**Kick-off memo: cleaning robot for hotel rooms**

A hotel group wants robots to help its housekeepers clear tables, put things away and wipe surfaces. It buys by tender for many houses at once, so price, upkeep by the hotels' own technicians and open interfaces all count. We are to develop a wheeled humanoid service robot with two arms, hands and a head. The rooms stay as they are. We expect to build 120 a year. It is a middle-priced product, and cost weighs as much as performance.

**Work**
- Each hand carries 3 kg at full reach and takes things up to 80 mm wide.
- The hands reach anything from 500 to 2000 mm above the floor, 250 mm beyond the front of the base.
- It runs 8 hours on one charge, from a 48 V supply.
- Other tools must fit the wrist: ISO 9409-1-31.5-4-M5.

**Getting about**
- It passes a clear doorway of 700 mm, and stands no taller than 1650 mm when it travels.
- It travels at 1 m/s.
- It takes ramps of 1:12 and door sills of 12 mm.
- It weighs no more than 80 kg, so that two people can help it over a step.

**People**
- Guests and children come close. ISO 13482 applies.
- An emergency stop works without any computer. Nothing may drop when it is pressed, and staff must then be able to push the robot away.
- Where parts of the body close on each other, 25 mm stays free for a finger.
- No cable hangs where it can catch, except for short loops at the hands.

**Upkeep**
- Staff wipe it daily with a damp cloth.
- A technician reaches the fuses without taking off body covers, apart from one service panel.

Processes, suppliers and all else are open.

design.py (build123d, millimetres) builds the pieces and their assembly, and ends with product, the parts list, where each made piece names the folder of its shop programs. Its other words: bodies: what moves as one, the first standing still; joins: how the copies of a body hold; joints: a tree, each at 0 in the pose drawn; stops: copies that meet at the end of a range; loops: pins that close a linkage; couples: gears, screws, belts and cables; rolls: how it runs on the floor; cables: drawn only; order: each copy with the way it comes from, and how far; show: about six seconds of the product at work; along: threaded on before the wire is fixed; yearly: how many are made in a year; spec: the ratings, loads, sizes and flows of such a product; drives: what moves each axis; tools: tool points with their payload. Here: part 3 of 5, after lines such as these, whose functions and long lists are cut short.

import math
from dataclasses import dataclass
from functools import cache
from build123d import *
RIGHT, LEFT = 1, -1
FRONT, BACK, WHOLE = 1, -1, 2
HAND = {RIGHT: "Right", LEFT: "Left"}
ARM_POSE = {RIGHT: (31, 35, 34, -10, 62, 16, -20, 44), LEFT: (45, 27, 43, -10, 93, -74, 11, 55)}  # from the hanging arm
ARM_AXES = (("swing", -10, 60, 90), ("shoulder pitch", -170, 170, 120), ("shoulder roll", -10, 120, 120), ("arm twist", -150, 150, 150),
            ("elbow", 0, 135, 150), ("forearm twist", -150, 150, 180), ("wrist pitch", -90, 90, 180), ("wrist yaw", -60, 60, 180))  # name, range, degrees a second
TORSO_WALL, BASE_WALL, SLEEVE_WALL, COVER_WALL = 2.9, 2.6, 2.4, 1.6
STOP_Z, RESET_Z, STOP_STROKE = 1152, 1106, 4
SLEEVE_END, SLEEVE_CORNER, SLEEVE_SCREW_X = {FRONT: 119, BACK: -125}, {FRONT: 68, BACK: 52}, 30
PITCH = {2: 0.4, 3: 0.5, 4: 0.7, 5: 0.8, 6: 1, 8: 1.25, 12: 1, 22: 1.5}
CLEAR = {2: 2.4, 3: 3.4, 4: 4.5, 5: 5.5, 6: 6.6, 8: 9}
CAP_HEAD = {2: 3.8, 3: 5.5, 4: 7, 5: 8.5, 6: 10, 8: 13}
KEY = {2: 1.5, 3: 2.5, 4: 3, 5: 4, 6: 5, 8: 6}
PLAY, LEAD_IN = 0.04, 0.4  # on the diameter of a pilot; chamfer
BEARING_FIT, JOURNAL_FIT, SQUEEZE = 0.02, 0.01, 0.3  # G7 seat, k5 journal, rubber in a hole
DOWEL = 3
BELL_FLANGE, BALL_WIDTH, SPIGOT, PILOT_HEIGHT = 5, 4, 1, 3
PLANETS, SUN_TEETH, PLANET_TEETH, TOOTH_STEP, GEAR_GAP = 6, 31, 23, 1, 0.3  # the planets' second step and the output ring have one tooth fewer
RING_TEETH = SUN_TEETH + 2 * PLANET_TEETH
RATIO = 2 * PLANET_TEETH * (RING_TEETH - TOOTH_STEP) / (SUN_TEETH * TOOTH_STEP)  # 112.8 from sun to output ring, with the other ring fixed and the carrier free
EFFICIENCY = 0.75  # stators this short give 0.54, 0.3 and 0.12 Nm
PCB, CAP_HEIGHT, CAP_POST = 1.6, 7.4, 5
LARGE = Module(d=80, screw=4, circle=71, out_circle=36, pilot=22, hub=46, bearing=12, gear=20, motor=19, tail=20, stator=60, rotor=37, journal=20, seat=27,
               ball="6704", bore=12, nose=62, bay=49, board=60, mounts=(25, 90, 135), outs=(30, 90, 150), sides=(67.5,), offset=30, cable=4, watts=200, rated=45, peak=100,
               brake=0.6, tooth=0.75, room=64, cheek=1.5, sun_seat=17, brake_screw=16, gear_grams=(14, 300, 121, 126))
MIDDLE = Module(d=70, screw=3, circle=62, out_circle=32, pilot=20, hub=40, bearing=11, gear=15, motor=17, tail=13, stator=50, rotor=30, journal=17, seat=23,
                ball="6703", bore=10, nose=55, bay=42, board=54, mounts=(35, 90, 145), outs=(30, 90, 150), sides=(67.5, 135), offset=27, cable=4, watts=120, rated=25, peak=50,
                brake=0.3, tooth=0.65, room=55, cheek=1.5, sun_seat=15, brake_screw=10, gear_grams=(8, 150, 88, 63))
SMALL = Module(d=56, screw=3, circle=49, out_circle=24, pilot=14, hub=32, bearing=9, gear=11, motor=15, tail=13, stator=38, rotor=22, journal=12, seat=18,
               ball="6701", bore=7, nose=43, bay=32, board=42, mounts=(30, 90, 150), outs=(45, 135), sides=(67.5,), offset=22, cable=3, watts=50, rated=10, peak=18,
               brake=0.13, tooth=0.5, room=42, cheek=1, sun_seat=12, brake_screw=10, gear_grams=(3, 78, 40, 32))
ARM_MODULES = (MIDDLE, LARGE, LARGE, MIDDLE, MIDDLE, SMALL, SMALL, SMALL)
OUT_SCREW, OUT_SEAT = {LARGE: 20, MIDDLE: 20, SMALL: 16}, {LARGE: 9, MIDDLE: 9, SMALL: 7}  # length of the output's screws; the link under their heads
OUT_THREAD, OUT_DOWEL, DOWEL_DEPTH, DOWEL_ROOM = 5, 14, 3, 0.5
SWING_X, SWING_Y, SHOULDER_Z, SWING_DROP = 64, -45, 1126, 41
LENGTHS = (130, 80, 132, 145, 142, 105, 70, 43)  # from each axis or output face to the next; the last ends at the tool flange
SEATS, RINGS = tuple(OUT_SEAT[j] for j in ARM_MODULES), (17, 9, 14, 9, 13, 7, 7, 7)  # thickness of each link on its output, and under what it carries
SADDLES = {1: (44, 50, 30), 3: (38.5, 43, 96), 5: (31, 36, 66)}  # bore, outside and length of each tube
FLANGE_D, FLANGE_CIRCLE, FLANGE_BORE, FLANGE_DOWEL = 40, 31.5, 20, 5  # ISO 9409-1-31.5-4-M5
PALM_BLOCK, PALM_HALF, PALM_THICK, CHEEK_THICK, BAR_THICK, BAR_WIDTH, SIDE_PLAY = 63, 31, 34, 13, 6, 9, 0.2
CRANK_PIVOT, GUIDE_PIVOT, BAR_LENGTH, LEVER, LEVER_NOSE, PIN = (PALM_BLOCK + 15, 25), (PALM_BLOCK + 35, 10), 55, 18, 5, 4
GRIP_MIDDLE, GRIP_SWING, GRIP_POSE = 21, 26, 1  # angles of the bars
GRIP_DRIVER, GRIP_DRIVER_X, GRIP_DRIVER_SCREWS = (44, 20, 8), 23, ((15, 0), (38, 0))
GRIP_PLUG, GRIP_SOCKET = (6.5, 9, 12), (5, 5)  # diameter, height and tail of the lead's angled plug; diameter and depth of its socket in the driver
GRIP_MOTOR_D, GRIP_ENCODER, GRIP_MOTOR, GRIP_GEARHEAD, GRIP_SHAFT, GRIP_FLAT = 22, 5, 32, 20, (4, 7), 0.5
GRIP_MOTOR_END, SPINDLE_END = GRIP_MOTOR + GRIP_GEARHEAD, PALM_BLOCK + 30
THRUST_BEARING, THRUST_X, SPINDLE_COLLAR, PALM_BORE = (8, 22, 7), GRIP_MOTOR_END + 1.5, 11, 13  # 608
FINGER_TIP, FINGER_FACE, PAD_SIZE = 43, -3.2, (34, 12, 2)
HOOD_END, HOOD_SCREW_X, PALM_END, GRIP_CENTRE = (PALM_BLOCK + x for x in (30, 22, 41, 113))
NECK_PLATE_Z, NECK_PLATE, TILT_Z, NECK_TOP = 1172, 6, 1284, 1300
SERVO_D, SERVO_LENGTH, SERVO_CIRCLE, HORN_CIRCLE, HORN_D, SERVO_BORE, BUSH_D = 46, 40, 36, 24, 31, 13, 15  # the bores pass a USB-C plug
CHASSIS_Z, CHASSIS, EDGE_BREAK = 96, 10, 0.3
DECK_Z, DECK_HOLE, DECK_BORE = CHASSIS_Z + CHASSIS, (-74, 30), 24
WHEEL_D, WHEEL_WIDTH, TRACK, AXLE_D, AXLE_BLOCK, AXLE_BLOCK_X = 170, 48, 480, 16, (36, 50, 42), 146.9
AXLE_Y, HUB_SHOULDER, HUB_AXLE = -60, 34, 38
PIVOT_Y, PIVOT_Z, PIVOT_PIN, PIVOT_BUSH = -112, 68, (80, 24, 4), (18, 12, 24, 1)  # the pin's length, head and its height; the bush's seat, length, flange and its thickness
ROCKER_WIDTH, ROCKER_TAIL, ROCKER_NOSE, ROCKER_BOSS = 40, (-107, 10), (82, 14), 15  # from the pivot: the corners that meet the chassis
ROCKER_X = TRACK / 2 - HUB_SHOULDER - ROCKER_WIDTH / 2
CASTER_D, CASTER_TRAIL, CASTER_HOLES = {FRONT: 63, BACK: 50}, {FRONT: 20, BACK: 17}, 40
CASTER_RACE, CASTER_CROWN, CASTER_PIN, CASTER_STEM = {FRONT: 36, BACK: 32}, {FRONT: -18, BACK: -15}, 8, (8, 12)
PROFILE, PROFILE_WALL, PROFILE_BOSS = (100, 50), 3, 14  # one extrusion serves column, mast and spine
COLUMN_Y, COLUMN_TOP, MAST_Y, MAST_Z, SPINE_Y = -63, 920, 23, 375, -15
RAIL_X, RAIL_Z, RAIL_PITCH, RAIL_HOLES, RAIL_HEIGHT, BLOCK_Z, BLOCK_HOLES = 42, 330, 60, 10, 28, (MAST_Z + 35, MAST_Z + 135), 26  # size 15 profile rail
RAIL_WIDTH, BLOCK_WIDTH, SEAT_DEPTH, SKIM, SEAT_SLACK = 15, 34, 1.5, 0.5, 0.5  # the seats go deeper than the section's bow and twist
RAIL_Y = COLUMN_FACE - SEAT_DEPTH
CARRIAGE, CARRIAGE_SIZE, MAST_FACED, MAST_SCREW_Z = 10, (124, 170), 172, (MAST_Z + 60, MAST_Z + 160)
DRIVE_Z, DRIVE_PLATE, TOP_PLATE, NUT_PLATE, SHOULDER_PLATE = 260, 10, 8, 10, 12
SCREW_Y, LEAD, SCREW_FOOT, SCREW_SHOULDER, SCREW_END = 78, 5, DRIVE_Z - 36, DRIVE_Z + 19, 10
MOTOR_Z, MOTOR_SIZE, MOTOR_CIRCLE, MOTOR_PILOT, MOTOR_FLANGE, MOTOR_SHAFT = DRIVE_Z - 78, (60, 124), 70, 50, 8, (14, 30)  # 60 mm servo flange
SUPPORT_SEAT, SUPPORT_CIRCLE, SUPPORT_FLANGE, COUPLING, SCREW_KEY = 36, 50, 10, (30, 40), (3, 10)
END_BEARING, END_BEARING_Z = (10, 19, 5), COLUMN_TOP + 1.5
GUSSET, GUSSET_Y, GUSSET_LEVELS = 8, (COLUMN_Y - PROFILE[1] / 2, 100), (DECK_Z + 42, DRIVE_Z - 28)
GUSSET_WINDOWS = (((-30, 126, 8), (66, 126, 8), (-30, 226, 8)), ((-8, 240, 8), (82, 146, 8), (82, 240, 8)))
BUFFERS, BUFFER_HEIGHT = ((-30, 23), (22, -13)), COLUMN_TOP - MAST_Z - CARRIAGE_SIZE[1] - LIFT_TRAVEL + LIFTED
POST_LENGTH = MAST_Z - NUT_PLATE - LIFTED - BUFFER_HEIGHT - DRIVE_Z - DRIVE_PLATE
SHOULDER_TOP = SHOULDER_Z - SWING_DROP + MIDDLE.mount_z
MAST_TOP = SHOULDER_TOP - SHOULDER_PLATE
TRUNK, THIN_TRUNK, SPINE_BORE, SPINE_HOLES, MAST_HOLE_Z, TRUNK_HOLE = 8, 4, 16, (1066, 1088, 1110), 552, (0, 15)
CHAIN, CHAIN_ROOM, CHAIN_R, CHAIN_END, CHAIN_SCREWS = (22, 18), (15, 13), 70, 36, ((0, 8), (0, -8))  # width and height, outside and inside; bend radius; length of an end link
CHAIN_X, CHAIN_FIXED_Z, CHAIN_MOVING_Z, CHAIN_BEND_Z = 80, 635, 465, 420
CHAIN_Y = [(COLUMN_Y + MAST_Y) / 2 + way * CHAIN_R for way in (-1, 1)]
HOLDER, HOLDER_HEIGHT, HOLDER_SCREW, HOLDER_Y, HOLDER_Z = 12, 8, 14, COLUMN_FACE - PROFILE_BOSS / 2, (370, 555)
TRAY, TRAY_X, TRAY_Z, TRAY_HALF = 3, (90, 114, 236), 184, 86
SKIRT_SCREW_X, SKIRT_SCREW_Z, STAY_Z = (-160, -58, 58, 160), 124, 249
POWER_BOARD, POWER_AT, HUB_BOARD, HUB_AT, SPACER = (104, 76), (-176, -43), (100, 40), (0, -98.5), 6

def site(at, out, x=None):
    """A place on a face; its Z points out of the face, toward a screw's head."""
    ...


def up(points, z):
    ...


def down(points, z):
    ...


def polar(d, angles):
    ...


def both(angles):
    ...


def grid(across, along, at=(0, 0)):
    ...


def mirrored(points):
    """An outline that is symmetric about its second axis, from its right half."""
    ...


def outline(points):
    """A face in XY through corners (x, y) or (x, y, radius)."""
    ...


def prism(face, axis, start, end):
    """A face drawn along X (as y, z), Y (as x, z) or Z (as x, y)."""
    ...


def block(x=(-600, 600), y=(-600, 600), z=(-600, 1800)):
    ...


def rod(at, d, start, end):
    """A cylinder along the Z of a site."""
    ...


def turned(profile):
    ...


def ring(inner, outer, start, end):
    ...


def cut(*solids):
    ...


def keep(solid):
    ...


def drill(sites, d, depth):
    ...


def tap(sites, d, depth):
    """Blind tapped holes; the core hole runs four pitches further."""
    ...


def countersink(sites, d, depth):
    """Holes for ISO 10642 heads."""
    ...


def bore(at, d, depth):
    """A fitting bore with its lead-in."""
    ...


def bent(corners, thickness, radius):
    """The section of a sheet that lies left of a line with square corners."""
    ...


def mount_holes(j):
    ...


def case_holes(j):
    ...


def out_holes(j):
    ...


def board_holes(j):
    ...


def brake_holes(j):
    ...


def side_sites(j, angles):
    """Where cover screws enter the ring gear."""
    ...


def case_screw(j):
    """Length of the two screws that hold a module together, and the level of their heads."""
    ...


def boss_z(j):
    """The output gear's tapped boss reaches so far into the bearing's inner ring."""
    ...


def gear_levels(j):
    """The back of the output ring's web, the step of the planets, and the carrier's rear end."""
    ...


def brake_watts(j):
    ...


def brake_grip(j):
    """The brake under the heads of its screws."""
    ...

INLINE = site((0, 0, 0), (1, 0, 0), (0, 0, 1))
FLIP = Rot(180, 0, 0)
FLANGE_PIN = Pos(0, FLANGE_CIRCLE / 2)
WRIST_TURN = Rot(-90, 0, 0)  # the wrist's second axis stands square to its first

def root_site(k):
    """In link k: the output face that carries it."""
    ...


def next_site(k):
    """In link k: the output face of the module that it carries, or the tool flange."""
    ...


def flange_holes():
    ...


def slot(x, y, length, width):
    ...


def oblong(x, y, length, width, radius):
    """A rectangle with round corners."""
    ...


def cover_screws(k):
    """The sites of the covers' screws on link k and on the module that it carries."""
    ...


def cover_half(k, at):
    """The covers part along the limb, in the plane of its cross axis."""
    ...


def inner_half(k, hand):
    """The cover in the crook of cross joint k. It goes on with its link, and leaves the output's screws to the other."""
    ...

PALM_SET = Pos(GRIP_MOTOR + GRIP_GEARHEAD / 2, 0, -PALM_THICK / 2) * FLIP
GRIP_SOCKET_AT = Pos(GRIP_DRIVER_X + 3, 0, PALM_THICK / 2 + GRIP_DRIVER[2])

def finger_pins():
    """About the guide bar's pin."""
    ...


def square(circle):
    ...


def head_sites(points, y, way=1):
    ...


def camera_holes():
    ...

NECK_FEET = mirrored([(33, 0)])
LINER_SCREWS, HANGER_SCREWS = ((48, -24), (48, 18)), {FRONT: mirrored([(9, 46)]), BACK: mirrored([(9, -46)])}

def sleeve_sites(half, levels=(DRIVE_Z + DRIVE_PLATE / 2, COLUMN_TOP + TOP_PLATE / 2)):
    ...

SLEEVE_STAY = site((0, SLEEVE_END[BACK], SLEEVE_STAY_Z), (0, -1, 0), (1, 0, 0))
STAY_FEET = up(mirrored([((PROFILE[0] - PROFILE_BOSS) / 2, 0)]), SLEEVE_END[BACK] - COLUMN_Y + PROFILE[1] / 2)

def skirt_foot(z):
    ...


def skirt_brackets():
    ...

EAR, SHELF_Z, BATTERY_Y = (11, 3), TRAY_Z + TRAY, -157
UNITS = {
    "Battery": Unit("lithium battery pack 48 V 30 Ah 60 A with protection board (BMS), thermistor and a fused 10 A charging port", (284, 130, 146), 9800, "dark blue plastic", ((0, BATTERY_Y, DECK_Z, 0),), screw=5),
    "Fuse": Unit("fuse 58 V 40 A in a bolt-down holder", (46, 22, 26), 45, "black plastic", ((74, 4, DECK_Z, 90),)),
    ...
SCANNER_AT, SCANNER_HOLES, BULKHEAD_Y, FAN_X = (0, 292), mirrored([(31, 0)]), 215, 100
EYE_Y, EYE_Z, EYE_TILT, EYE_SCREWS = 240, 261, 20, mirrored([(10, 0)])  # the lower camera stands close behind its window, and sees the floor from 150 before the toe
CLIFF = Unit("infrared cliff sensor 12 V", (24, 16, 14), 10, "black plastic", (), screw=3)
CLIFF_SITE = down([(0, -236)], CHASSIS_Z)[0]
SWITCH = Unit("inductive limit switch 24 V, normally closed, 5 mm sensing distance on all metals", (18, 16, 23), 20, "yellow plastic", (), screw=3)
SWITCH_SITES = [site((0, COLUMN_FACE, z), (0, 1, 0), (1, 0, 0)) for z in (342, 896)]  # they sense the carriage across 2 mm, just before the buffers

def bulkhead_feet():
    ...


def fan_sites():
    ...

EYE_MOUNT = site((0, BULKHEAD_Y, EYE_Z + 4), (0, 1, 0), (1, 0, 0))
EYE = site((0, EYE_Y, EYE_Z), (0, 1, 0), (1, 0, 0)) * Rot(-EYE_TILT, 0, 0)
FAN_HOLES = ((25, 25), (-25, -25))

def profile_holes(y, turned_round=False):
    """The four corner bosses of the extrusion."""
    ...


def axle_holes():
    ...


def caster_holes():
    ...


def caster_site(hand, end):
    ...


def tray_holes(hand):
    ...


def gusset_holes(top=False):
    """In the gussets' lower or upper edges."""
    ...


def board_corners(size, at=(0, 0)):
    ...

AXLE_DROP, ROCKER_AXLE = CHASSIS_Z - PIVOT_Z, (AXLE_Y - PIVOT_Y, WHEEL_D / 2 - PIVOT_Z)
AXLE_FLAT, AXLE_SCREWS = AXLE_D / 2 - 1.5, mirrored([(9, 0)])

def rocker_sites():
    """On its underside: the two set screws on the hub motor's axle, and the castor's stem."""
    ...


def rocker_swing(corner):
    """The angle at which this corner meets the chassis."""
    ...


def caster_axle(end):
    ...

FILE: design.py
# ================================================================ lift
def profile_faces():
    """Outside and hollow of the extrusion."""
    (x, y), (a, b) = (size / 2 - PROFILE_WALL for size in PROFILE), (size / 2 - PROFILE_BOSS for size in PROFILE)
    quarter = [(x, b, 2), (a, b, 2), (a, y, 2)]
    return (outline(mirrored([(PROFILE[0] / 2, -PROFILE[1] / 2, 0.5), (PROFILE[0] / 2, PROFILE[1] / 2, 0.5)])),
            outline(mirrored([*((p, -q, r) for p, q, r in reversed(quarter)), *quarter])))


def extrusion(length, foot_screw, top_screw):
    outside, hollow = profile_faces()
    add(prism(outside, "Z", 0, length))
    cut(prism(hollow, "Z", 0, length))
    tap(down(profile_holes(0), 0), foot_screw, 3 * foot_screw)
    tap(up(profile_holes(0), length), top_screw, 3 * top_screw)


def flank_sites(y, z):
    """On both narrow sides of the extrusion, with Y upward."""
    return [site((way * PROFILE[0] / 2, y, z), (way, 0, 0), (0, way, 0)) for way in (1, -1)]


COLUMN_HOLDERS = [at for z in HOLDER_Z for at in flank_sites(HOLDER_Y, z)]
CHAIN_FACE, CHAIN_OUT = CHAIN_Y[1] - MAST_Y - CHAIN[1] / 2, CHAIN_X - PROFILE[0] / 2
CHAIN_FOLD = [(1 - PROFILE[1] / 2, 0), (CHAIN_FACE, 0), (CHAIN_FACE, CHAIN_OUT + CHAIN[0] / 2)]
CHAIN_SEAT, CHAIN_FEET = Pos(CHAIN_FACE, 0, CHAIN_OUT) * INLINE, [Pos((PROFILE_BOSS - PROFILE[1]) / 2, y) for _, y in CHAIN_SCREWS]


def chain_sites(moving):
    """On the flanks of the column or the mast; X points to the chain's leg."""
    y, z, way = (MAST_Y, CHAIN_MOVING_Z, 1) if moving else (COLUMN_Y, CHAIN_FIXED_Z, -1)
    return [site((hand * PROFILE[0] / 2, y, z), (hand, 0, 0), (0, way, 0)) for hand in HAND]


def make_chain_bracket():
    with BuildPart() as bracket:
        add(prism(bent(CHAIN_FOLD, TRAY, TRAY), "Y", -15, 15))
        cut(*(rod(at, CLEAR[4], 0, TRAY) for at in CHAIN_FEET))
        drill([CHAIN_SEAT * at for at in up(CHAIN_SCREWS, 0)], 3, TRAY)
    return bracket.part


CHAIN_FLOOR = (CHAIN[1] - CHAIN_ROOM[1]) / 2


def make_chain_end():
    """An end link of the energy chain, with the bars of its strain relief. The links between two ends are drawn as one strand, with the cables."""
    (width, height), room, end = CHAIN, both([CHAIN_ROOM[0] / 2]), CHAIN_END / 2
    with BuildPart() as link:
        add(block(both([width / 2]), (-end, end), (0, height)))
        cut(block(room, z=(CHAIN_FLOOR, height - CHAIN_FLOOR)), block(room, (4 - end, end - 4), (CHAIN_FLOOR, height)))
        drill(up(CHAIN_SCREWS, CHAIN_FLOOR), CLEAR[3], CHAIN_FLOOR)
    return link.part


def make_trunk_holder():
    """A tie through its slot holds the trunk cables on their way up the column."""
    with BuildPart() as holder:
        add([block(both([HOLDER / 2]), both([HOLDER / 2]), (0, HOLDER_HEIGHT)), block(both([HOLDER / 2]), (0, HOLDER_SCREW + HOLDER / 2), (0, 4))])
        cut(block(y=(-2.7, 2.7), z=(HOLDER_HEIGHT - 6, HOLDER_HEIGHT - 4)))
        drill([Pos(0, HOLDER_SCREW, 4)], CLEAR[4], 4)
    return holder.part


def rail_levels():
    return [20 + i * RAIL_PITCH for i in range(RAIL_HOLES)]


COLUMN_AT, MAST_AT = Pos(0, COLUMN_Y, DECK_Z), Pos(0, MAST_Y, MAST_Z)


def gusset_sites():
    """Where the gussets are screwed to the column's corner bosses."""
    return [at for z in GUSSET_LEVELS for _, y in profile_holes(COLUMN_Y)[:2] for at in flank_sites(y, z)]


def make_gusset():
    """The right one. The two box the column's foot in between chassis and drive plate."""
    near, (back, front) = PROFILE[0] / 2, GUSSET_Y
    with BuildPart() as gusset:
        with BuildSketch(Plane.YZ.offset(near)):
            add(outline([(back, DECK_Z, 2), (front, DECK_Z, 2), (front, DRIVE_Z, 2), (back, DRIVE_Z, 2)]))
            add([outline(window) for window in GUSSET_WINDOWS], mode=Mode.SUBTRACT)
        extrude(amount=GUSSET)
        cut(*(rod(at, CLEAR[6], 0, GUSSET) for at in gusset_sites()))
        tap(down(gusset_holes(), DECK_Z) + up(gusset_holes(True), DRIVE_Z), 5, 12)
    return gusset.part


def seat_edges(width):
    """Where the milled seats of rails or blocks begin. The right ones lie against this shoulder; the left rail is set by running the carriage."""
    return [RAIL_X - width / 2, width / 2 - RAIL_X + SEAT_SLACK]


def make_column():
    with BuildPart() as column:
        extrusion(COLUMN_TOP - DECK_Z, 8, 6)
        cut(*(block((x, 3 * x), (RAIL_Y - COLUMN_Y, PROFILE[1])) for x in seat_edges(RAIL_WIDTH)))
        drill(head_sites([(x, RAIL_Z - DECK_Z + z) for x in both([RAIL_X]) for z in rail_levels()], PROFILE[1] / 2), 4, PROFILE_BOSS + 1)
        drill([COLUMN_AT.inverse() * at * hole for at in SWITCH_SITES for hole in up(SWITCH.holes(), 0)], 3, PROFILE_WALL)
        drill([COLUMN_AT.inverse() * at for at in gusset_sites()], 6, PROFILE_BOSS + 1)
        tap([COLUMN_AT.inverse() * at * Pos(0, HOLDER_SCREW) for at in COLUMN_HOLDERS], 4, 8)
        tap([COLUMN_AT.inverse() * at for at in [at * foot for at in chain_sites(False) for foot in CHAIN_FEET] + [SLEEVE_STAY * foot for foot in STAY_FEET]], 4, 8)
    return column.part


def mast_holes():
    return [(x, z) for x in both([(PROFILE[0] - PROFILE_BOSS) / 2 - 1]) for z in MAST_SCREW_Z]


def make_mast():
    with BuildPart() as mast:
        extrusion(MAST_TOP - MAST_Z, 6, 8)
        drill(head_sites([(x, z - MAST_Z) for x, z in mast_holes()], PROFILE[1] / 2), CLEAR[5], PROFILE[1])
        cut(block(y=(-PROFILE[1], SKIM - PROFILE[1] / 2), z=(0, MAST_FACED)))  # faced for the carriage
        tap([MAST_AT.inverse() * at * foot for at in chain_sites(True) for foot in CHAIN_FEET], 4, 8)
        drill(flank_sites(0, MAST_HOLE_Z - MAST_Z), SPINE_BORE, PROFILE_WALL)  # the trunks go on inside
    return mast.part


def spine_holes():
    """The cables leave here, toward the hub board."""
    return [flank_sites(0, z - SHOULDER_TOP)[1] for z in SPINE_HOLES]


def make_spine():
    with BuildPart() as spine:
        extrusion(NECK_PLATE_Z - SHOULDER_TOP, 6, 5)
        drill(spine_holes(), SPINE_BORE, PROFILE_WALL)
    return spine.part


def make_rail():
    """Y runs along it, Z stands off the column."""
    with BuildPart() as rail:
        add(prism(rail_section(0), "Y", 0, rail_levels()[-1] + 20))
        drill(up([(0, y) for y in rail_levels()], 15), CLEAR[4], 15)
        drill(up([(0, y) for y in rail_levels()], 15), 7.5, 5.3)
    return rail.part


def rail_section(play):
    side = RAIL_WIDTH / 2 + play
    return outline(mirrored([(side, 0), (side, 7), (side - 2, 9), (side, 11), (side, 15 + play)]))


def make_rail_block():
    with BuildPart() as runner:
        add([block(both([BLOCK_WIDTH / 2]), (-20, 20), (4.3, RAIL_HEIGHT)), block((-16.5, 16.5), (-30.7, 30.7), (4.3, RAIL_HEIGHT - 4))])
        cut(prism(rail_section(0.03), "Y", -40, 40))
        drill(up(grid(BLOCK_HOLES, BLOCK_HOLES), RAIL_HEIGHT), 4, 5)
    return runner.part


def block_sites():
    return [site((x, RAIL_Y, z), (0, 1, 0), (-1, 0, 0)) for x in both([RAIL_X]) for z in BLOCK_Z]


CARRIAGE_AT, CARRIAGE_Y = Pos(0, 0, MAST_Z), RAIL_Y + RAIL_HEIGHT + CARRIAGE


def carriage_screws():
    return [at * hole for at in block_sites() for hole in up(grid(BLOCK_HOLES, BLOCK_HOLES), RAIL_HEIGHT + CARRIAGE)]


def make_carriage():
    (width, height), seat, own = CARRIAGE_SIZE, CARRIAGE_Y - CARRIAGE, CARRIAGE_AT.inverse()
    with BuildPart() as carriage:
        add(prism(oblong(0, height / 2, width, height, 4), "Y", seat - SEAT_DEPTH, CARRIAGE_Y))
        cut(prism(oblong(0, height / 2, 40, height - 50, 8), "Y", seat - SEAT_DEPTH, CARRIAGE_Y))
        cut(*(block((x, 3 * x), (seat - SEAT_DEPTH, seat)) for x in seat_edges(BLOCK_WIDTH)))
        countersink([own * at for at in carriage_screws()], 4, CARRIAGE)
        drill([own * at for at in head_sites(mast_holes(), CARRIAGE_Y)], 5, CARRIAGE)
    return carriage.part


def about_screw(circle):
    return [(x, y + SCREW_Y) for x, y in square(circle)]


def make_nut_plate():
    with BuildPart() as plate:
        add(prism(outline(mirrored([(52, CARRIAGE_Y, 3), (52, 68, 6), (22, SCREW_Y + 23, 8)])), "Z", MAST_Z - NUT_PLATE, MAST_Z))
        drill(up(profile_holes(MAST_Y), MAST_Z), CLEAR[6], NUT_PLATE)
        drill([Pos(0, SCREW_Y, MAST_Z)], 28.5, NUT_PLATE)
        drill(up(about_screw(38), MAST_Z), 5, NUT_PLATE)
    return plate.part


def hoop(z, thickness):
    """A plate that fills the sleeve and takes its screws."""
    back, front = SLEEVE_END[BACK] + SLEEVE_WALL, SLEEVE_END[FRONT] - SLEEVE_WALL
    add(prism(outline(mirrored([(40, back, 6), (94, -80, 20), (94, 72, 20), (38, front, 6)])), "Z", z, z + thickness))
    tap(sleeve_sites(FRONT, [z + thickness / 2]) + sleeve_sites(BACK, [z + thickness / 2]), 4, 9)


def make_drive_plate():
    top = DRIVE_Z + DRIVE_PLATE
    with BuildPart() as plate:
        hoop(DRIVE_Z, DRIVE_PLATE)
        with BuildSketch(Plane.XY.offset(top)):
            with Locations((0, COLUMN_Y)):
                RectangleRounded(PROFILE[0] + 1, PROFILE[1] + 1, 0.8)
            with Locations(*mirrored([(73, -4)])):
                RectangleRounded(26, 140, 10)  # cables
            add([oblong(14, 6, 58, 68, 10), oblong(0, -102, 44, 14, 6)])
        extrude(amount=-DRIVE_PLATE, mode=Mode.SUBTRACT)
        bore(down([(0, SCREW_Y)], DRIVE_Z)[0], SUPPORT_SEAT, DRIVE_PLATE)
        drill(up([*about_screw(SUPPORT_CIRCLE), *gusset_holes(True), BUFFERS[0]], top), CLEAR[5], DRIVE_PLATE)
    return plate.part


def make_top_plate():
    top = COLUMN_TOP + TOP_PLATE
    with BuildPart() as plate:
        hoop(COLUMN_TOP, TOP_PLATE)
        cut(prism(outline(mirrored([(84, MAST_Y - 28, 8), (84, MAST_Y + 32, 8)])), "Z", COLUMN_TOP, top))
        cut(*(prism(oblong(*window, 8), "Z", COLUMN_TOP, top) for window in (*mirrored([(70, -46, 28, 62), (34, 78, 32, 28)]), (0, COLUMN_Y - 14, 44, 64))))
        bore(Pos(0, SCREW_Y, top), END_BEARING[1] + BEARING_FIT, TOP_PLATE)  # the bearing's outer ring is free to slide
        drill(up(profile_holes(COLUMN_Y), top), CLEAR[6], TOP_PLATE)
        drill(up(BUFFERS[1:], top), 5, TOP_PLATE)
    return plate.part


def make_post():
    """Carries the lower buffer."""
    with BuildPart() as post:
        with BuildSketch():
            RegularPolygon(9.5, 6, major_radius=False)
        extrude(amount=POST_LENGTH)
        tap([FLIP, Pos(0, 0, POST_LENGTH)], 5, 12)
    return post.part


def swing_site(hand):
    return Pos(hand * SWING_X, SWING_Y, SHOULDER_Z - SWING_DROP) * Rot(0, 0, -90)


def make_shoulder_plate():
    with BuildPart() as plate:
        add(prism(outline(mirrored([(52, HUB_AT[1] - HUB_BOARD[1] / 2, 4), (52, SWING_Y - 37, 4), (SWING_X + 36, SWING_Y - 37, 35), (SWING_X + 36, SWING_Y + 20, 30), (52, 10, 10),
                                    (52, MAST_Y + 27, 4)])), "Z", MAST_TOP, SHOULDER_TOP))
        cut(prism(outline(mirrored([(38, HUB_AT[1] - 30), (38, HUB_AT[1] + 20, 8)])), "Z", MAST_TOP, SHOULDER_TOP))
        for hand in HAND:
            bore(Pos(hand * SWING_X, SWING_Y, SHOULDER_TOP), MIDDLE.nose, SHOULDER_PLATE)
            drill([swing_site(hand) * at for at in up(mount_holes(MIDDLE), MIDDLE.mount_z)], CLEAR[3], SHOULDER_PLATE)
        drill(up(profile_holes(MAST_Y), SHOULDER_TOP), CLEAR[8], SHOULDER_PLATE)
        drill(up(profile_holes(SPINE_Y, True), SHOULDER_TOP), CLEAR[6], SHOULDER_PLATE)
        drill(up([TRUNK_HOLE], SHOULDER_TOP), DECK_BORE, SHOULDER_PLATE)
        drill(up(board_corners(HUB_BOARD, HUB_AT), SHOULDER_TOP), 3, SHOULDER_PLATE)
    return plate.part


def make_neck_plate():
    top = NECK_PLATE_Z + NECK_PLATE
    with BuildPart() as plate:
        add(prism(outline(mirrored([(32, -68, 6), (56, -36, 6), (56, 30, 6), (32, 54, 6)])), "Z", NECK_PLATE_Z, top))
        countersink(up(profile_holes(SPINE_Y, True), top), 5, NECK_PLATE)
        drill(up(square(SERVO_CIRCLE), top), CLEAR[3], NECK_PLATE)
        drill(up(NECK_FEET + mirrored(LINER_SCREWS), top), 3, NECK_PLATE)
        drill(up(HANGER_SCREWS[FRONT] + HANGER_SCREWS[BACK], top), 4, NECK_PLATE)
        drill([Pos(0, 0, top)], 24, NECK_PLATE)  # cables
    return plate.part


SCREW_KEY_AT = site((SCREW_END / 2 - 1.8, 0, SCREW_FOOT + 7), (1, 0, 0), (0, 0, 1))


def make_screw_key():
    with BuildPart() as key:
        with BuildSketch():
            SlotOverall(*SCREW_KEY[::-1])
        extrude(amount=SCREW_KEY[0])
    return key.part


def make_ball_screw():
    journal, end, thread = (END_BEARING[0] + JOURNAL_FIT) / 2, SCREW_END / 2, SCREW_FOOT + 15
    with BuildPart() as screw:
        add(turned([(0, SCREW_FOOT), (end, SCREW_FOOT, 0.5), (end, thread), (6, thread, 0.5), (6, SCREW_SHOULDER), (8, SCREW_SHOULDER), (8, COLUMN_TOP - 6, 1), (6, COLUMN_TOP - 6),
                    (6, END_BEARING_Z), (journal, END_BEARING_Z), (journal, COLUMN_TOP + 10, 0.5), (0, COLUMN_TOP + 10)]))
        cut(SCREW_KEY_AT * prism(slot(0, 0, *SCREW_KEY[::-1]), "Z", 0, SCREW_KEY[0]))
    return screw.part


def make_ball_nut():
    with BuildPart() as nut:
        add(turned([(8.05, -10), (24, -10), (24, 0), (14, 0), (14, 34, 0.5), (8.05, 34)]))
        keep(block(y=(-20, 20)))
        drill(up(square(38), 0), CLEAR[5], 10)
    return nut.part


def make_screw_support():
    """A motor bracket, open on two sides: it holds the screw's fixed bearing above, and the motor's pilot in line below."""
    seat, foot = (SUPPORT_SEAT - PLAY) / 2, MOTOR_Z - DRIVE_Z
    with BuildPart() as support:
        with BuildSketch():
            RectangleRounded(MOTOR_SIZE[0], MOTOR_SIZE[0], 4)
        extrude(amount=foot)
        add(turned([(0, 0), (seat, 0), (seat, 17, 0.5), (0, 17)]))
        cut(block(y=both([MOTOR_PILOT / 2 + 0.5]), z=(foot + SUPPORT_FLANGE, -SUPPORT_FLANGE)), rod(Pos(), 18.1, -SUPPORT_FLANGE, 17))
        bore(Pos(0, 0, foot) * FLIP, MOTOR_PILOT, SUPPORT_FLANGE)
        drill(support_holes(), 5, SUPPORT_FLANGE)
    return support.part


def support_holes():
    return up(square(SUPPORT_CIRCLE), 0) + down(square(MOTOR_CIRCLE), MOTOR_Z - DRIVE_Z)


def make_support_rings():
    """The inner rings of the angular-contact pair, with their spacer."""
    with BuildPart() as rings:
        add(ring(12, 18, -SUPPORT_FLANGE - 1, SCREW_SHOULDER - DRIVE_Z))
    return rings.part


def make_lift_motor():
    side, length = MOTOR_SIZE
    with BuildPart() as motor:
        with BuildSketch():
            RectangleRounded(side, side, 4)
        extrude(amount=-length)
        add(rod(Pos(), MOTOR_PILOT - PLAY, 0, 3))
        drill([Pos(0, 0, 3)], MOTOR_SHAFT[0] + 0.1, 63)
        drill(up(square(MOTOR_CIRCLE), 0), CLEAR[5], MOTOR_FLANGE)
        drill(up(square(MOTOR_CIRCLE), -MOTOR_FLANGE), 14, length)
    return motor.part

def make_lift_shaft():
    """It comes with its 5 mm key fitted."""
    r, length = MOTOR_SHAFT[0] / 2, MOTOR_SHAFT[1]
    with BuildPart() as shaft:
        add([turned([(0, -59.9), (r, -59.9), (r, length, 0.5), (0, length)]), block((0, r + 2), (-2.5, 2.5), (length - 20, length - 2))])
    return shaft.part


COUPLING_Z = SCREW_FOOT + 14 - COUPLING[1]
COUPLING_HUBS = ((MOTOR_SHAFT[0], 5, 2, 7), (SCREW_END, SCREW_KEY[0], 1.2, COUPLING[1] - 7))  # bore, key's width and height over the shaft, level of the set screw on it


def make_coupling():
    """Its jaws still drive if the spider fails. Hubs and spider are one piece."""
    d, length = COUPLING
    with BuildPart() as coupling:
        add(turned([(0, 0), (d / 2, 0, 0.5), (d / 2, length, 0.5), (0, length)]))
        for (hole, key, proud, level), mouth in zip(COUPLING_HUBS, (FLIP, Pos(0, 0, length))):
            bore(mouth, hole + 0.02, length / 2)
            cut(mouth * block((0, hole / 2 + proud + 0.2), both([key / 2 + 0.01]), (-length / 2, 0)))
            drill([Pos(d / 2, 0, level) * INLINE], 3, d / 2)
    return coupling.part


def make_buffer():
    """It gives 2 mm under the drive's peak; the covers have 5 to spare."""
    with BuildPart() as buffer:
        add(turned([(0, -8), (2.5, -8), (2.5, 0), (9, 0), (9, BUFFER_HEIGHT, 1), (0, BUFFER_HEIGHT)]))
    return buffer.part


# ================================================================ standard parts
def socket(d, top, depth):
    cut(prism(outline(polar(KEY[d] / math.cos(math.pi / 6), range(0, 360, 60))), "Z", top - depth, top))


def make_cap_screw(d, length):
    with BuildPart() as screw:
        add(turned([(0, -length), (d / 2, -length), (d / 2, 0), (CAP_HEAD[d] / 2, 0), (CAP_HEAD[d] / 2, d), (0, d)]))
        socket(d, d, 0.55 * d)
    return screw.part


def make_button_screw(d, length):
    with BuildPart() as screw:
        add(turned([(0, -length), (d / 2, -length), (d / 2, 0), (0.95 * d, 0), (0.95 * d, 0.1 * d), (0.72 * d, 0.38 * d), (0.42 * d, 0.55 * d), (0, 0.55 * d)]))
        socket(d - 1, 0.55 * d, 0.35 * d)
    return screw.part


def make_sunk_screw(d, length):
    with BuildPart() as screw:
        add(turned([(0, -length), (d / 2, -length), (d / 2, -0.62 * d), (1.12 * d, 0), (0, 0)]))
        socket(d - 1, 0, 0.4 * d)
    return screw.part


def make_set_screw(d, length):
    with BuildPart() as screw:
        add(turned([(0, -length), (d / 2, -length, 0.1 * d), (d / 2, 0), (0, 0)]))
        socket(max(d - 2, 2), 0, 0.5 * d)
    return screw.part


def make_tapping_screw():
    with BuildPart() as screw:
        add(turned([(0, -9.5), (0.3, -9.5), (1.45, -7.2), (1.45, 0), (2.75, 0), (2.75, 1.4), (1.8, 2.4), (0, 2.4)]))
    return screw.part


def make_pin(d, length):
    with BuildPart() as pin:
        add(turned([(0, 0), (d / 2, 0, 0.1 * d), (d / 2, length, 0.1 * d), (0, length)]))
    return pin.part


def make_insert():
    with BuildPart() as insert:
        add(ring(3, 4, -4, 0))
    return insert.part


def make_thin_nut(d, flats, height):
    with BuildPart() as nut:
        with BuildSketch():
            RegularPolygon(flats / 2, 6, major_radius=False)
            Circle(d / 2, mode=Mode.SUBTRACT)
        extrude(amount=height)
    return nut.part


def make_grommet(hole, wall):
    with BuildPart() as grommet:
        add([ring(hole - 1.8, hole + SQUEEZE, 0.2 - wall, 0), ring(hole - 1.8, hole + 2.4, 0, 1)])
    return grommet.part


def make_cable_tie(bundle):
    """Drawn tight, through a holder and round the cables that lie side by side on it. Its head is left off."""
    with BuildPart() as tie:
        for grow, mode in ((1, Mode.ADD), (0, Mode.SUBTRACT)):
            loop = [(HOLDER / 2 + grow, HOLDER_HEIGHT - 4 - grow), (HOLDER / 2 + grow, HOLDER_HEIGHT + bundle / 2), (bundle / 3 + grow, HOLDER_HEIGHT + TRUNK + grow, 2 + grow)]
            add(prism(outline(mirrored(loop)), "Y", -2.4, 2.4), mode=mode)
    return tie.part


def make_spacer():
    with BuildPart() as spacer:
        add(ring(3.2, 6, 0, SPACER))
    return spacer.part


def make_stop_switch():
    """The stop button's body, with its dark surround."""
    with BuildPart() as body:
        add(turned([(0, -40), (10.5, -40), (10.5, -14), (11, -14), (11, 0), (18, 0), (17, 5, 1), (6.05, 5), (6.05, -3), (7.05, -3),
                    (7.05, -4 - STOP_STROKE), (0, -4 - STOP_STROKE)]))
    return body.part


def make_stop_knob():
    with BuildPart() as knob:
        add(turned([(0, -4), (7, -4), (7, -3), (6, -3), (6, 9), (14, 9), (15, 11), (14, 15), (9, 17), (0, 17.5)]))
    return knob.part


def make_panel_device(d, length, height):
    """A round switch or socket that a nut holds in a cover."""
    with BuildPart() as device:
        add(turned([(0, -length), (d / 2, -length, 0.5), (d / 2, 0), (0.62 * d, 0), (0.62 * d, 2, 0.6), (0.4 * d, 2), (0.4 * d, height, 0.5), (0, height)]))
    return device.part


# ================================================================ the plan: every copy with its place, body, joins and step of assembly
PIECES, PLACES, BODIES = {}, {}, {"base": []}
JOINS, JOINTS, COUPLES, LOOPS, DRIVES, STOPS, TOOLS, ORDER, WHEELS, CABLES = [], [], [], [], [], [], [], [], [], []
WHITE, BEIGE, DARK = "#eeece0 paint", "#bdb8a0 paint", "#1d1e20 paint"
ALUMINIUM, SHEET_ALUMINIUM, BRACKET_STEEL = "aluminium 6061-T6", "aluminium 5052-H32", "structural steel S355"
X, Y, Z = Vector(1, 0, 0), Vector(0, 1, 0), Vector(0, 0, 1)


def point(at, x=0, y=0, z=0):
    return [round(v, 6) for v in (at * Pos(x, y, z)).position]


def heading(at, way=Z):
    return [round(v, 9) for v in ((at * Pos(way)).position - at.position).normalized()]


def made(name, material, finish):
    PIECES[name] = {"folder": name.lower().replace(" ", "_"), "material": material, "finish": finish}
    return name


def bought(name, kind, finish=None, grams=None, threads=None, material=None):
    PIECES[name] = {key: value for key, value in {"bought": kind, "finish": finish, "grams": grams, "threads": threads, "material": material}.items() if value}
    return name


def threaded(sites, d, depth, male=False):
    return [{"male": male, "d": d, "pitch": PITCH[d], "from": point(at), "to": point(at, z=-depth)} for at in sites]


def copy(name, body, at=Pos()):
    PLACES.setdefault(name, []).append(at)
    BODIES.setdefault(body, []).append(f"{name}-{len(PLACES[name])}")
    return BODIES[body][-1]


def step(steps, copies, way, travel):
    steps.append({"put": copies, "from": list(way), "travel": travel} if any("put" in s for s in steps) else {"put": copies})
    return copies


def put(steps, name, body, at=Pos(), way=Z, travel=60):
    """One copy, which comes from that way in its own coordinates."""
    return step(steps, [copy(name, body, at)], heading(at, way), travel)[0]


def put_group(steps, name, group, way, travel):
    steps.append({"group": name, "steps": group})
    step(steps, ["@" + name], way, travel)


# Cap screws are of class 12.9, and all threads in metal get a medium threadlocker.
SCREWS = {"Cap screw": "ISO4762", "Button screw": "ISO7380", "Sunk screw": "ISO10642", "Set screw": "ISO4026"}


def fasten(steps, kind, d, length, body, sites, grip=0, well=2):
    """Screws whose heads lie so far out from the sites."""
    name, ways = bought(f"{kind} M{d}x{length}", f"{SCREWS[kind]} M{d}x{length}") if kind in SCREWS else bought(kind, f"TAPPING {d}x{length}"), {}
    for at in sites:
        ways.setdefault(tuple(heading(at)), []).append(copy(name, body, at * Pos(0, 0, grip)))
    for way, copies in ways.items():
        step(steps, copies, way, length + well)


def hinge(name, on, at, way=Z, **more):
    """A joint moves the body of its own name."""
    JOINTS.append({"name": name, "type": "hinge", "on": on, "moves": name, "at": point(at), "axis": heading(at, way), **more})
    return name


def drive(joint, by, rated, peak, speed, brake=False):
    DRIVES.append({"joint": joint, "by": by, "rated": rated, "peak": peak, "speed": speed, "brake": brake})


def ball_bearing(steps, number, sizes, grams, fixed, turning, at, way, travel=40):
    kind = f"sealed ball bearing {number}-2RS, {' x '.join(map(str, sizes))}"
    return step(steps, [copy(bought(f"Bearing {number} {part} ring", kind, "steel", round(grams * share, 1)), body, at)
                        for part, body, share in (("outer", fixed, 0.7), ("inner", turning, 0.3))], heading(at, way), travel)


def fit_grommet(steps, hole, wall, body, at, holder):
    name = bought(f"Grommet {hole}x{wall}", f"flanged rubber grommet for a hole of {hole}, {wall} long", "black rubber", round(hole * wall / 200, 1), material="rubber EPDM")
    JOINS.append([put(steps, name, body, at, Z, wall + 1), holder, "press"])


def module(k, name, parent, fixed, out):
    """The steps that build the module of arm axis k on the bench."""
    j, steps = ARM_MODULES[k], []
    rotor, cage, bulk = hinge(name + " rotor", parent, fixed), hinge(name + " carrier", parent, fixed), (j.d / LARGE.d) ** 3
    motor = f"frameless brushless motor {j.stator} mm 48 V {j.watts} W, {j.rated / RATIO / EFFICIENCY:.2f} Nm rated, {j.peak / RATIO / EFFICIENCY:.2f} Nm peak"
    gears = f"compound (Wolfrom) planetary reducer set {j.d} mm, {RATIO:.0f}:1, module {j.tooth}, case-hardened, hollow"
    rollers = f"crossed-roller bearing {j.pilot} x {j.d} x {j.bearing} with mounting holes"  # like the gear set, made to order
    ball = (j.ball, (j.journal, j.seat, BALL_WIDTH), round(j.seat / 5.5), parent, rotor)

    housing = put(steps, made(f"Housing {j.d}", ALUMINIUM, "aluminium"), parent, fixed)
    _, front = ball_bearing(steps, *ball, fixed * Pos(0, 0, j.gear_z - BALL_WIDTH), -Z)
    stator = put(steps, bought(f"Stator {j.d}", motor, "copper", {LARGE: 135, MIDDLE: 84, SMALL: 43}[j]), parent, fixed, -Z)
    shaft = put(steps, made(f"Rotor shaft {j.d}", "steel C45", "steel"), rotor, fixed, -Z)
    magnets = put(steps, bought(f"Rotor {j.d}", motor, "steel", round(26 * bulk)), rotor, fixed, -Z)
    _, rear = ball_bearing(steps, *ball, rear_at := fixed * Pos(0, 0, j.motor_z + SPIGOT - BALL_WIDTH), -Z)
    put(steps, bought(f"Wave washer {j.d}", f"bearing preload wave washer {j.seat}, free height 1.2, 20 N", "steel", 0.2), parent, rear_at, -Z)
    put(steps, made(f"End bell {j.d}", ALUMINIUM, "aluminium"), parent, fixed, -Z)
    kind = f"spring-applied holding brake {j.bay - 1} x {j.brake_length}, 48 V {brake_watts(j)} W {j.brake} Nm, splined hub, bore {j.journal}"
    _, disc = step(steps, [copy(bought(f"Brake {j.d}", kind, "blackened steel", round(j.bay ** 2 * j.brake_length / 294)), parent, fixed),
                           copy(bought(f"Brake disc {j.d}", kind, "steel", round(j.journal * j.brake_length / 17)), rotor, fixed)], heading(fixed, -Z), 30)
    fasten(steps, "Cap screw", 2, j.brake_screw, parent, [fixed * at for at in down(brake_holes(j), j.mount_z)], brake_grip(j), 4)
    sun = put(steps, bought(f"Sun gear {j.d}", gears, "steel", j.gear_grams[0]), rotor, fixed, Z, 30)
    fast_ring = put(steps, bought(f"Motor encoder ring {j.d}", f"reflective optical encoder ring with index, aluminium, bore {j.journal}", "aluminium", round(j.journal / 6)), rotor, fixed, -Z)
    web = threaded(up(out_holes(j), boss_z(j)), j.screw, boss_z(j) - gear_levels(j)[0])
    _, carrier, output = step(steps, [copy(bought(f"Ring gear {j.d}", gears, "blackened steel", j.gear_grams[1], threaded(side_sites(j, j.sides), 3, 6.5)), parent, fixed),
                                      copy(bought(f"Planet carrier {j.d}", gears, "steel", j.gear_grams[2]), cage, fixed),
                                      copy(bought(f"Output gear {j.d}", gears, "steel", j.gear_grams[3], web), name, out)], heading(fixed), 30)
    outer = copy(bought(f"Output bearing {j.d} outer ring", rollers, "steel", round(230 * bulk), threaded(down(mount_holes(j), -j.bearing), j.screw, j.bearing - 1)), parent, fixed)
    inner = copy(bought(f"Output bearing {j.d} inner ring", rollers, "steel", round(80 * bulk)), name, out)
    pressing = []  # the dowel is pressed in while the inner ring lies on a hollow anvil; it then slips into the output gear
    step(pressing, [inner, outer], heading(fixed), 30)
    dowel = put(pressing, bought("Dowel 3x14", f"ISO2338 {DOWEL}x{OUT_DOWEL}"), name, out * Pos(j.out_circle / 2, 0, boss_z(j) - DOWEL_DEPTH), Z, 20)
    put_group(steps, name + " output bearing", pressing, heading(fixed), 30)
    seal = put(steps, bought(f"Lip seal {j.d}", f"radial lip seal {j.hub + 2} x {j.hub + 8} x 2", "black rubber", 1, material="rubber NBR"), parent, fixed, Z, 15)
    length, level = case_screw(j)
    fasten(steps, "Cap screw", j.screw, length, parent, [fixed * at for at in up(case_holes(j), level)])
    tube = put(steps, made(f"Cable tube {j.d}", ALUMINIUM, "aluminium"), name, out, Z, 80)
    slow_ring = put(steps, bought(f"Output encoder ring {j.d}", f"absolute magnetic encoder ring, bore {j.bore + 2}", "dark grey plastic", 2), name, out, -Z)
    put(steps, made(f"Driver board {j.d}", "FR4", "green plastic"), parent, board := fixed * Pos(0, 0, j.board_z) * FLIP)
    put(steps, made(f"Joint cap {j.board}", "PA12", "dark grey plastic"), parent, board * Pos(0, 0, PCB))
    fasten(steps, "Cap screw", 2, 10, parent, [board * at for at in up(board_holes(j), PCB + CAP_POST)])
    JOINS.extend([[stator, housing, "glue"], [magnets, shaft, "glue"], [fast_ring, shaft, "glue"], [slow_ring, tube, "glue"], [tube, inner, "glue"],
                  [front, shaft, "press"], [rear, shaft, "press"], [sun, shaft, "press"], [seal, outer, "press"], [dowel, inner, "press"]])
    way, first_stage = round(Vector(next(h for h in JOINTS if h["name"] == name)["axis"]).dot(Vector(heading(fixed)))), 1 + RING_TEETH / SUN_TEETH
    COUPLES.extend([{"follows": cage, "drive": name, "ratio": way * RATIO / first_stage, "between": [carrier, output], "unit": True},
                    {"follows": rotor, "drive": cage, "ratio": first_stage, "between": [sun, carrier], "unit": True}])
    drive(name, [stator, magnets], j.rated, j.peak, ARM_AXES[k][3], True)
    return steps


def mount_module(steps, hand, k, parent, seat):
    j, name, fixed = ARM_MODULES[k], axis_name(hand, k), module_frame(hand, k)
    put_group(steps, name + " module", module(k, name, parent, fixed, link_frames(hand)[k] * root_site(k)), heading(fixed), 60)
    fasten(steps, "Cap screw", j.screw, 5 * ((seat - j.mount_z - 2) // 5), parent, [fixed * at for at in down(mount_holes(j), j.mount_z)], seat)


def axis_name(hand, k):
    return f"{HAND[hand].lower()} {ARM_AXES[k][0]}"


ZEROS, SENSES = (0, -90, 90, -90, 0, 180, 0, 0), (1, 1, -1, 1, -1, 1, 1, 1)  # a right link's turn when the arm hangs, and the way that it counts


def sense(hand, k):
    return SENSES[k] * (hand if k < 7 else 1)


@cache
def link_frames(hand):
    frames = []
    for k, angle in enumerate(ARM_POSE[hand]):
        turn = hand * ZEROS[k] + sense(hand, k) * angle
        if k == 0:
            frames.append(Pos(hand * SWING_X, SWING_Y, SHOULDER_Z) * Rot(0, 0, 90 - 90 * hand + turn))
        else:
            frames.append(frames[-1] * Pos(LENGTHS[k - 1], 0, 0) * (Rot(turn, 0, 0) if k in (1, 3, 5) else Rot(0, 0, turn)) * (WRIST_TURN if k == 6 else Pos()))
    return frames


def module_frame(hand, k):
    return link_frames(hand)[k - 1] * next_site(k - 1) if k else swing_site(hand)


LINKS = ("Swing", "Shoulder", "Upper arm", "Elbow", "Forearm", "Wrist", "Cross", "Tool")


def cover_name(hand, k, half):
    return f"{HAND[hand] + ' ' + LINKS[k].lower() if 0 < k < 5 else LINKS[k]} cover {'A' if half > 0 else 'B'}"


def fit_cover(steps, hand, k, half):
    frame, body = link_frames(hand)[k], axis_name(hand, k)
    put(steps, made(cover_name(hand, k, half), "PA12", WHITE), body, frame, (Z if k == 6 else Y) * half, 55)
    if k in (1, 2, 5):  # these come in aslant past the shoulder, or from the hand's end
        moves = ((0, 50), (120, 0)) if k == 5 else ((0, 6), (15, 50))
        steps[-1] = {"put": steps[-1]["put"], "path": [list((frame * Pos(x, half * y)).position - frame.position) for x, y in moves]}
    fasten(steps, "Button screw", 3, 8, body, [frame * at for at in cover_screws(k) if cover_half(k, at) == half], 2, 35)


def fit_link(steps, hand, k):
    """Link k goes onto its output. It gets its module on the bench, unless that would hide the output's screws."""
    j, frame, body, bench, inner = ARM_MODULES[k], link_frames(hand)[k], axis_name(hand, k), [], inner_half(k, hand)
    root = frame * root_site(k)
    link = step(steps if k in SADDLES else bench, [copy(made(LINKS[k] + " link", "aluminium 7075-T6", "aluminium"), body, frame)], heading(root), 30)[0]
    if bench:
        if k < 7:
            mount_module(bench, hand, k + 1, body, RINGS[k])
        if inner:
            fit_cover(bench, hand, k, inner)
        put_group(steps, body + " link", bench, heading(root), 90)
    fasten(steps, "Cap screw", j.screw, OUT_SCREW[j], body, [root * at for at in up(out_holes(j), SEATS[k])], 0, 10)
    if k in SADDLES:
        mount_module(steps, hand, k + 1, body, RINGS[k])
    for half in [-inner] if inner else (1, -1):
        fit_cover(steps, hand, k, half)
    return link


def tool_frame(hand):
    return link_frames(hand)[7] * Pos(LENGTHS[7], 0, 0)


NUT_STROKE, NUT_SHIFT = (LEVER * math.sin(math.radians(angle)) for angle in (GRIP_SWING, GRIP_POSE - GRIP_MIDDLE))
GRIP_RANGE = [round(end - NUT_SHIFT, 1) for end in (-NUT_STROKE, NUT_STROKE)]


def fit_gripper(hand, flange):
    side, frame, body = HAND[hand].lower(), tool_frame(hand), axis_name(hand, 7)
    spindle, grip = hinge(side + " spindle", body, frame, X), hinge(side + " grip", body, frame * Pos(CRANK_PIVOT[0], 0), X, type="slide", range=GRIP_RANGE)
    kind = f"brushless servo motor {GRIP_MOTOR_D} x {GRIP_MOTOR}, 48 V 20 W, 22 mNm at 8000 rpm, with encoder and a one-stage 6.6:1 gearhead {GRIP_GEARHEAD} long"
    JOINS.append([put(ORDER, bought("Dowel 5x12", f"ISO2338 {FLANGE_DOWEL}x12"), body, frame * INLINE * FLANGE_PIN * Pos(0, 0, -6), Z, 20), flange, "press"])
    motor = step(ORDER, [copy(bought("Grip motor", kind, "steel", 100), body, frame), copy(bought("Grip motor shaft", kind, "steel", 2), spindle, frame)], heading(frame, X), 30)
    bench, thread = [], threaded([INLINE * Pos(0, 0, SPINDLE_END)], 4, SPINDLE_END - PALM_BLOCK, True)
    palm = put(bench, made("Palm", ALUMINIUM, "black anodised aluminium"), body, frame)
    outer, inner = ball_bearing(bench, "608", THRUST_BEARING, 12, body, spindle, frame * INLINE * Pos(0, 0, THRUST_X), -Z, PALM_BLOCK + 2)  # it bears 680 N along its axis
    screw = put(bench, bought("Grip spindle", "lead screw M4, hardened stainless steel, machined end with journal, collar and D-bore", "steel", 6, thread), spindle, frame, -X, SPINDLE_END + 2)
    JOINS.extend([[outer, palm, "glue"], [inner, screw, "press"]])
    put_group(ORDER, side + " palm", bench, heading(frame, X), PALM_BLOCK + 4)
    fasten(ORDER, "Cap screw", 5, PALM_BLOCK + SEATS[7], body, [frame * INLINE * at for at in up(flange_holes(), PALM_BLOCK)], 0, 45)
    fasten(ORDER, "Set screw", 4, 6, body, [frame * PALM_SET], -GRIP_FLAT)
    put(ORDER, bought("Grip driver", "micro servo driver 48 V 3 A, CAN, in a case", "black paint", 14, threaded([GRIP_SOCKET_AT], *GRIP_SOCKET)), body, frame, Z, 30)
    fasten(ORDER, "Cap screw", 3, 10, body, [frame * at for at in up(GRIP_DRIVER_SCREWS, PALM_THICK / 2)], GRIP_DRIVER[2] - 3, 5)
    plug = bought("Grip plug", "keyed circular connector M5, 4 poles, angled, moulded on the lead", "black plastic", 2, threaded([Pos()], *GRIP_SOCKET, True))
    put(ORDER, plug, body, frame * GRIP_SOCKET_AT, Z, 20)
    nut = put(ORDER, made("Grip nut", "phosphor bronze", "bronze"), grip, frame * Pos(CRANK_PIVOT[0] + NUT_SHIFT, 0), X)
    pin = bought("Pivot pin", f"ISO2338 {PIN}x12")
    for jaw, half in (("first", frame), ("second", frame * FLIP)):
        crank_at, guide_at = (half * Pos(*pivot) * Rot(0, 0, GRIP_POSE) for pivot in (CRANK_PIVOT, GUIDE_PIVOT))
        finger_at = guide_at * Pos(BAR_LENGTH, 0) * Rot(0, 0, -GRIP_POSE)
        crank, guide = hinge(f"{side} {jaw} crank", body, crank_at), hinge(f"{side} {jaw} guide", body, guide_at)
        finger = hinge(f"{side} {jaw} finger", crank, crank_at * Pos(BAR_LENGTH, 0))
        step(ORDER, [copy(made("Crank", ALUMINIUM, "black anodised aluminium"), crank, crank_at)], heading(half, Y), 40)
        put(ORDER, made("Guide bar", ALUMINIUM, "anodised aluminium"), guide, guide_at, X, 30)
        tip = put(ORDER, made("Finger", ALUMINIUM, "black anodised aluminium"), finger, finger_at, Y, 40)
        for owner, holder, at in [(body, palm, at) for at in (crank_at, guide_at)] + [(finger, tip, finger_at * Pos(*p)) for p in finger_pins()]:
            JOINS.append([put(ORDER, pin, owner, at * Pos(0, 0, -6), Z, 16), holder, "press"])
        pad = put(ORDER, made("Pad", "rubber NBR", "#b5182b rubber"), finger, finger_at * site((FINGER_TIP - PAD_SIZE[0] / 2, FINGER_FACE, 0), -Y, X), Z, 10)
        JOINS.append([pad, tip, "glue"])
        LOOPS.append({"between": [finger, guide], "at": point(finger_at), "axis": heading(half)})
        LOOPS.append({"between": [grip, crank], "type": "slot", "at": point(crank_at * Rot(0, 0, -90 - GRIP_MIDDLE), LEVER), "axis": heading(half), "along": heading(half, Y)})
    for half in (frame, frame * FLIP):
        put(ORDER, made("Hood", "PA12", DARK), body, half, Z, 20)
        fasten(ORDER, "Button screw", 3, 6, body, [half * Pos(HOOD_SCREW_X, 0, CHEEK_THICK / 2)], 3)
    COUPLES.append({"follows": spindle, "drive": grip, "ratio": -360 / PITCH[4], "between": [screw, nut]})
    drive(grip, motor, 250, 500, 14)
    TOOLS.append({"on": palm, "at": point(frame, GRIP_CENTRE), "payload_kg": 3})


def fit_units(z):
    for name, unit in UNITS.items():
        for at in unit.frames() if unit.places[0][2] == z else ():
            put(ORDER, bought(name, unit.bought, unit.finish, unit.grams), "base", at)
            fasten(ORDER, "Cap screw", unit.screw, {3: 6, 4: 10, 5: 12}[unit.screw], "base", [at * hole for hole in up(unit.holes(), EAR[1])])


def spacer():
    return bought("Spacer", "nylon spacer 6 x 3.2 x 6", "white plastic", 0.2, material="PA6")


def fit_board(steps, name, body, size, at, length):
    corners = [at * corner for corner in up(board_corners(size), 0)]
    step(steps, [copy(spacer(), body, corner) for corner in corners], Z, 15)
    put(steps, made(name, "FR4", "green plastic"), body, at * Pos(0, 0, SPACER))
    fasten(steps, "Cap screw", 3, length, body, corners, SPACER + PCB)


def wheel_frame(hand):
    return site((hand * TRACK / 2, AXLE_Y, WHEEL_D / 2), X * hand, Z)


def camera():
    return bought("Camera", "stereo depth camera 90 x 25 x 25, USB, 5 V", "dark grey paint", 72, threaded(down(camera_holes(), 0), 3, 5))


def fit_caster(hand, end, body):
    name, at, piece = f"caster {(1 if end == FRONT else 3) + (hand == RIGHT)}", caster_site(hand, end), "Front caster" if end == FRONT else "Rear caster"
    kind = f"swivel castor {CASTER_D[end]} mm, polyurethane, " + ("60 kg" if end == FRONT else "40 kg, stem M8 x 12")
    grams, stem = ((70, 130, 80), None) if end == FRONT else ((28, 70, 48), threaded([Pos(0, 0, CASTER_STEM[1])], *CASTER_STEM, True))
    swivel = hinge(name + " swivel", body, at)
    wheel = hinge(name + " wheel", swivel, at * caster_axle(end), -Z)
    parts = step(ORDER, [copy(bought(piece + " plate", kind, "zinc steel", grams[0], stem), body, at), copy(bought(piece + " fork", kind, "zinc steel", grams[1]), swivel, at),
                         copy(bought(piece + " wheel", kind, "dark grey rubber", grams[2]), wheel, at * caster_axle(end))], -Z, 30)
    if end == FRONT:
        fasten(ORDER, "Cap screw", 5, 12, body, [at * hole for hole in down(caster_holes(), -3)])
    WHEELS.append([wheel, parts[-1]])


def fit_rocker(hand, chassis):
    side, block_at, at, bench = HAND[hand].lower(), Pos(hand * AXLE_BLOCK_X, PIVOT_Y, CHASSIS_Z), site((hand * ROCKER_X, PIVOT_Y, PIVOT_Z), X, Y), []
    put(ORDER, made("Axle block", ALUMINIUM, "aluminium"), "base", block_at, -Z)
    fasten(ORDER, "Cap screw", 6, 50, "base", [block_at * hole for hole in down(axle_holes(), -AXLE_BLOCK[2])])
    limits = [rocker_swing(corner) for corner in (ROCKER_TAIL, ROCKER_NOSE)]
    body = hinge(side + " rocker", "base", at, range=limits, holds_by="load")  # it follows the floor
    rocker = put(bench, made("Rocker", ALUMINIUM, "aluminium"), body, at)
    bush = bought("Rocker bush", "flanged plain bearing 16 x 18 x 12, steel-backed PTFE", "steel", 6)
    JOINS.extend([put(bench, bush, body, face * Pos(0, 0, ROCKER_WIDTH / 2), Z, 15), rocker, "press"] for face in (at, at * FLIP))
    put_group(ORDER, body, bench, X * hand, 60)
    head = site((hand * (ROCKER_X + ROCKER_WIDTH / 2 + PIVOT_BUSH[3]), PIVOT_Y, PIVOT_Z), X * hand, Z)
    put(ORDER, bought("Rocker pin", "headed pivot pin 16 x 80 with a set-screw flat, hardened and ground", "steel", 137), "base", head, Z, 90)
    fasten(ORDER, "Set screw", 6, 8, "base", [block_at * hole for hole in down(AXLE_SCREWS, -AXLE_DROP - AXLE_FLAT)], 8)
    STOPS.extend({"joint": body, "at": limit, "between": [rocker, chassis]} for limit in limits)
    kind = "hub motor wheel 170 mm 48 V 150 W with polyurethane tyre, encoder and parking brake"
    wheel = hinge(side + " wheel", body, wheel_frame(hand), Z * -hand)
    motor = step(ORDER, [copy(bought("Hub stator", kind, "steel", 1500), body, wheel_frame(hand)), copy(bought("Hub wheel", kind, "dark grey rubber", 1400), wheel, wheel_frame(hand))], X * hand, 90)
    fasten(ORDER, "Set screw", 6, 8, body, [at * hole for hole in rocker_sites()[0]], 8 + AXLE_FLAT - ROCKER_BOSS)
    drive(wheel, motor, 6, 18, round(math.degrees(1000 / (WHEEL_D / 2))), True)
    WHEELS.append([wheel, motor[1]])
    fit_caster(hand, BACK, body)


def fit_column():
    put(ORDER, made("Column", "aluminium 6063-T6", "aluminium"), "base", COLUMN_AT)
    fasten(ORDER, "Cap screw", 8, 30, "base", down(profile_holes(COLUMN_Y), CHASSIS_Z))
    step(ORDER, [copy(made("Gusset", ALUMINIUM, "aluminium"), "base", Pos(x, 0)) for x in (0, -PROFILE[0] - GUSSET)], Z, 60)
    fasten(ORDER, "Cap screw", 5, 20, "base", down(gusset_holes(), CHASSIS_Z))
    fasten(ORDER, "Cap screw", 6, 20, "base", gusset_sites(), GUSSET)


def fit_base():
    chassis = put(ORDER, made("Chassis", ALUMINIUM, "black paint"), "base")
    fit_column()
    fit_grommet(ORDER, DECK_BORE, CHASSIS, "base", Pos(*DECK_HOLE, DECK_Z), chassis)
    for hand in HAND:
        fit_rocker(hand, chassis)
        fit_caster(hand, FRONT, "base")
    for at in skirt_brackets():
        put(ORDER, made("Cover stay" if round(at.position.Z) == STAY_Z else "Skirt bracket", BRACKET_STEEL, "zinc steel"), "base", at, Y)
        fasten(ORDER, "Cap screw", 5, 12, "base", [at * skirt_foot(at.position.Z)])
    at = Pos(*SCANNER_AT, DECK_Z)
    put(ORDER, bought("Laser scanner", "2D laser scanner (lidar) 12 V 2 W, 25 m", "black plastic", 130), "base", at)
    fasten(ORDER, "Cap screw", 4, 10, "base", [at * hole for hole in up(SCANNER_HOLES, EAR[1])])
    put(ORDER, bought("Cliff sensor", CLIFF.bought, CLIFF.finish, CLIFF.grams), "base", CLIFF_SITE, Z, 20)
    fasten(ORDER, "Cap screw", 3, 10, "base", [CLIFF_SITE * hole for hole in up(CLIFF.holes(), EAR[1])])
    fit_units(DECK_Z)
    for hand, side in HAND.items():
        put(ORDER, made(side + " tray", SHEET_ALUMINIUM, "aluminium"), "base")
        fasten(ORDER, "Cap screw", 4, 10, "base", up(tray_holes(hand), DECK_Z + TRAY))
    fit_units(SHELF_Z)
    fit_board(ORDER, "Power board", "base", POWER_BOARD, Pos(*POWER_AT, SHELF_Z), 12)


def fit_bulkhead():
    bench, eye = [], []
    put(bench, made("Bulkhead", SHEET_ALUMINIUM, "aluminium"), "base")
    put(eye, made("Camera mount", "PA12", "white plastic"), "base")
    put(eye, camera(), "base", EYE)
    fasten(eye, "Cap screw", 3, 6, "base", [EYE * at for at in down(camera_holes(), -TRAY)], 0, 30)
    put_group(bench, "lower camera", eye, Y, 30)
    fasten(bench, "Tapping screw", 2.9, 9.5, "base", [EYE_MOUNT * at for at in down(EYE_SCREWS, -TRAY)])
    for at in fan_sites():
        put(bench, bought("Fan", "fan 60 x 15, 12 V 1.5 W", "black plastic", 35), "base", at)
        fasten(bench, "Cap screw", 3, 20, "base", [at * hole for hole in up(FAN_HOLES, 15)])
    put_group(ORDER, "bulkhead", bench, Z, 200)
    fasten(ORDER, "Cap screw", 4, 10, "base", up(bulkhead_feet(), DECK_Z + TRAY))


def buffer(end, at):
    kind = f"polyurethane rubber buffer 18 x {BUFFER_HEIGHT}, 90 Shore A, with M5 stud"
    return put(ORDER, bought(end + " buffer", kind, "black rubber", 8, threaded([Pos()], 5, 8, True)), "base", at, Z, 15)
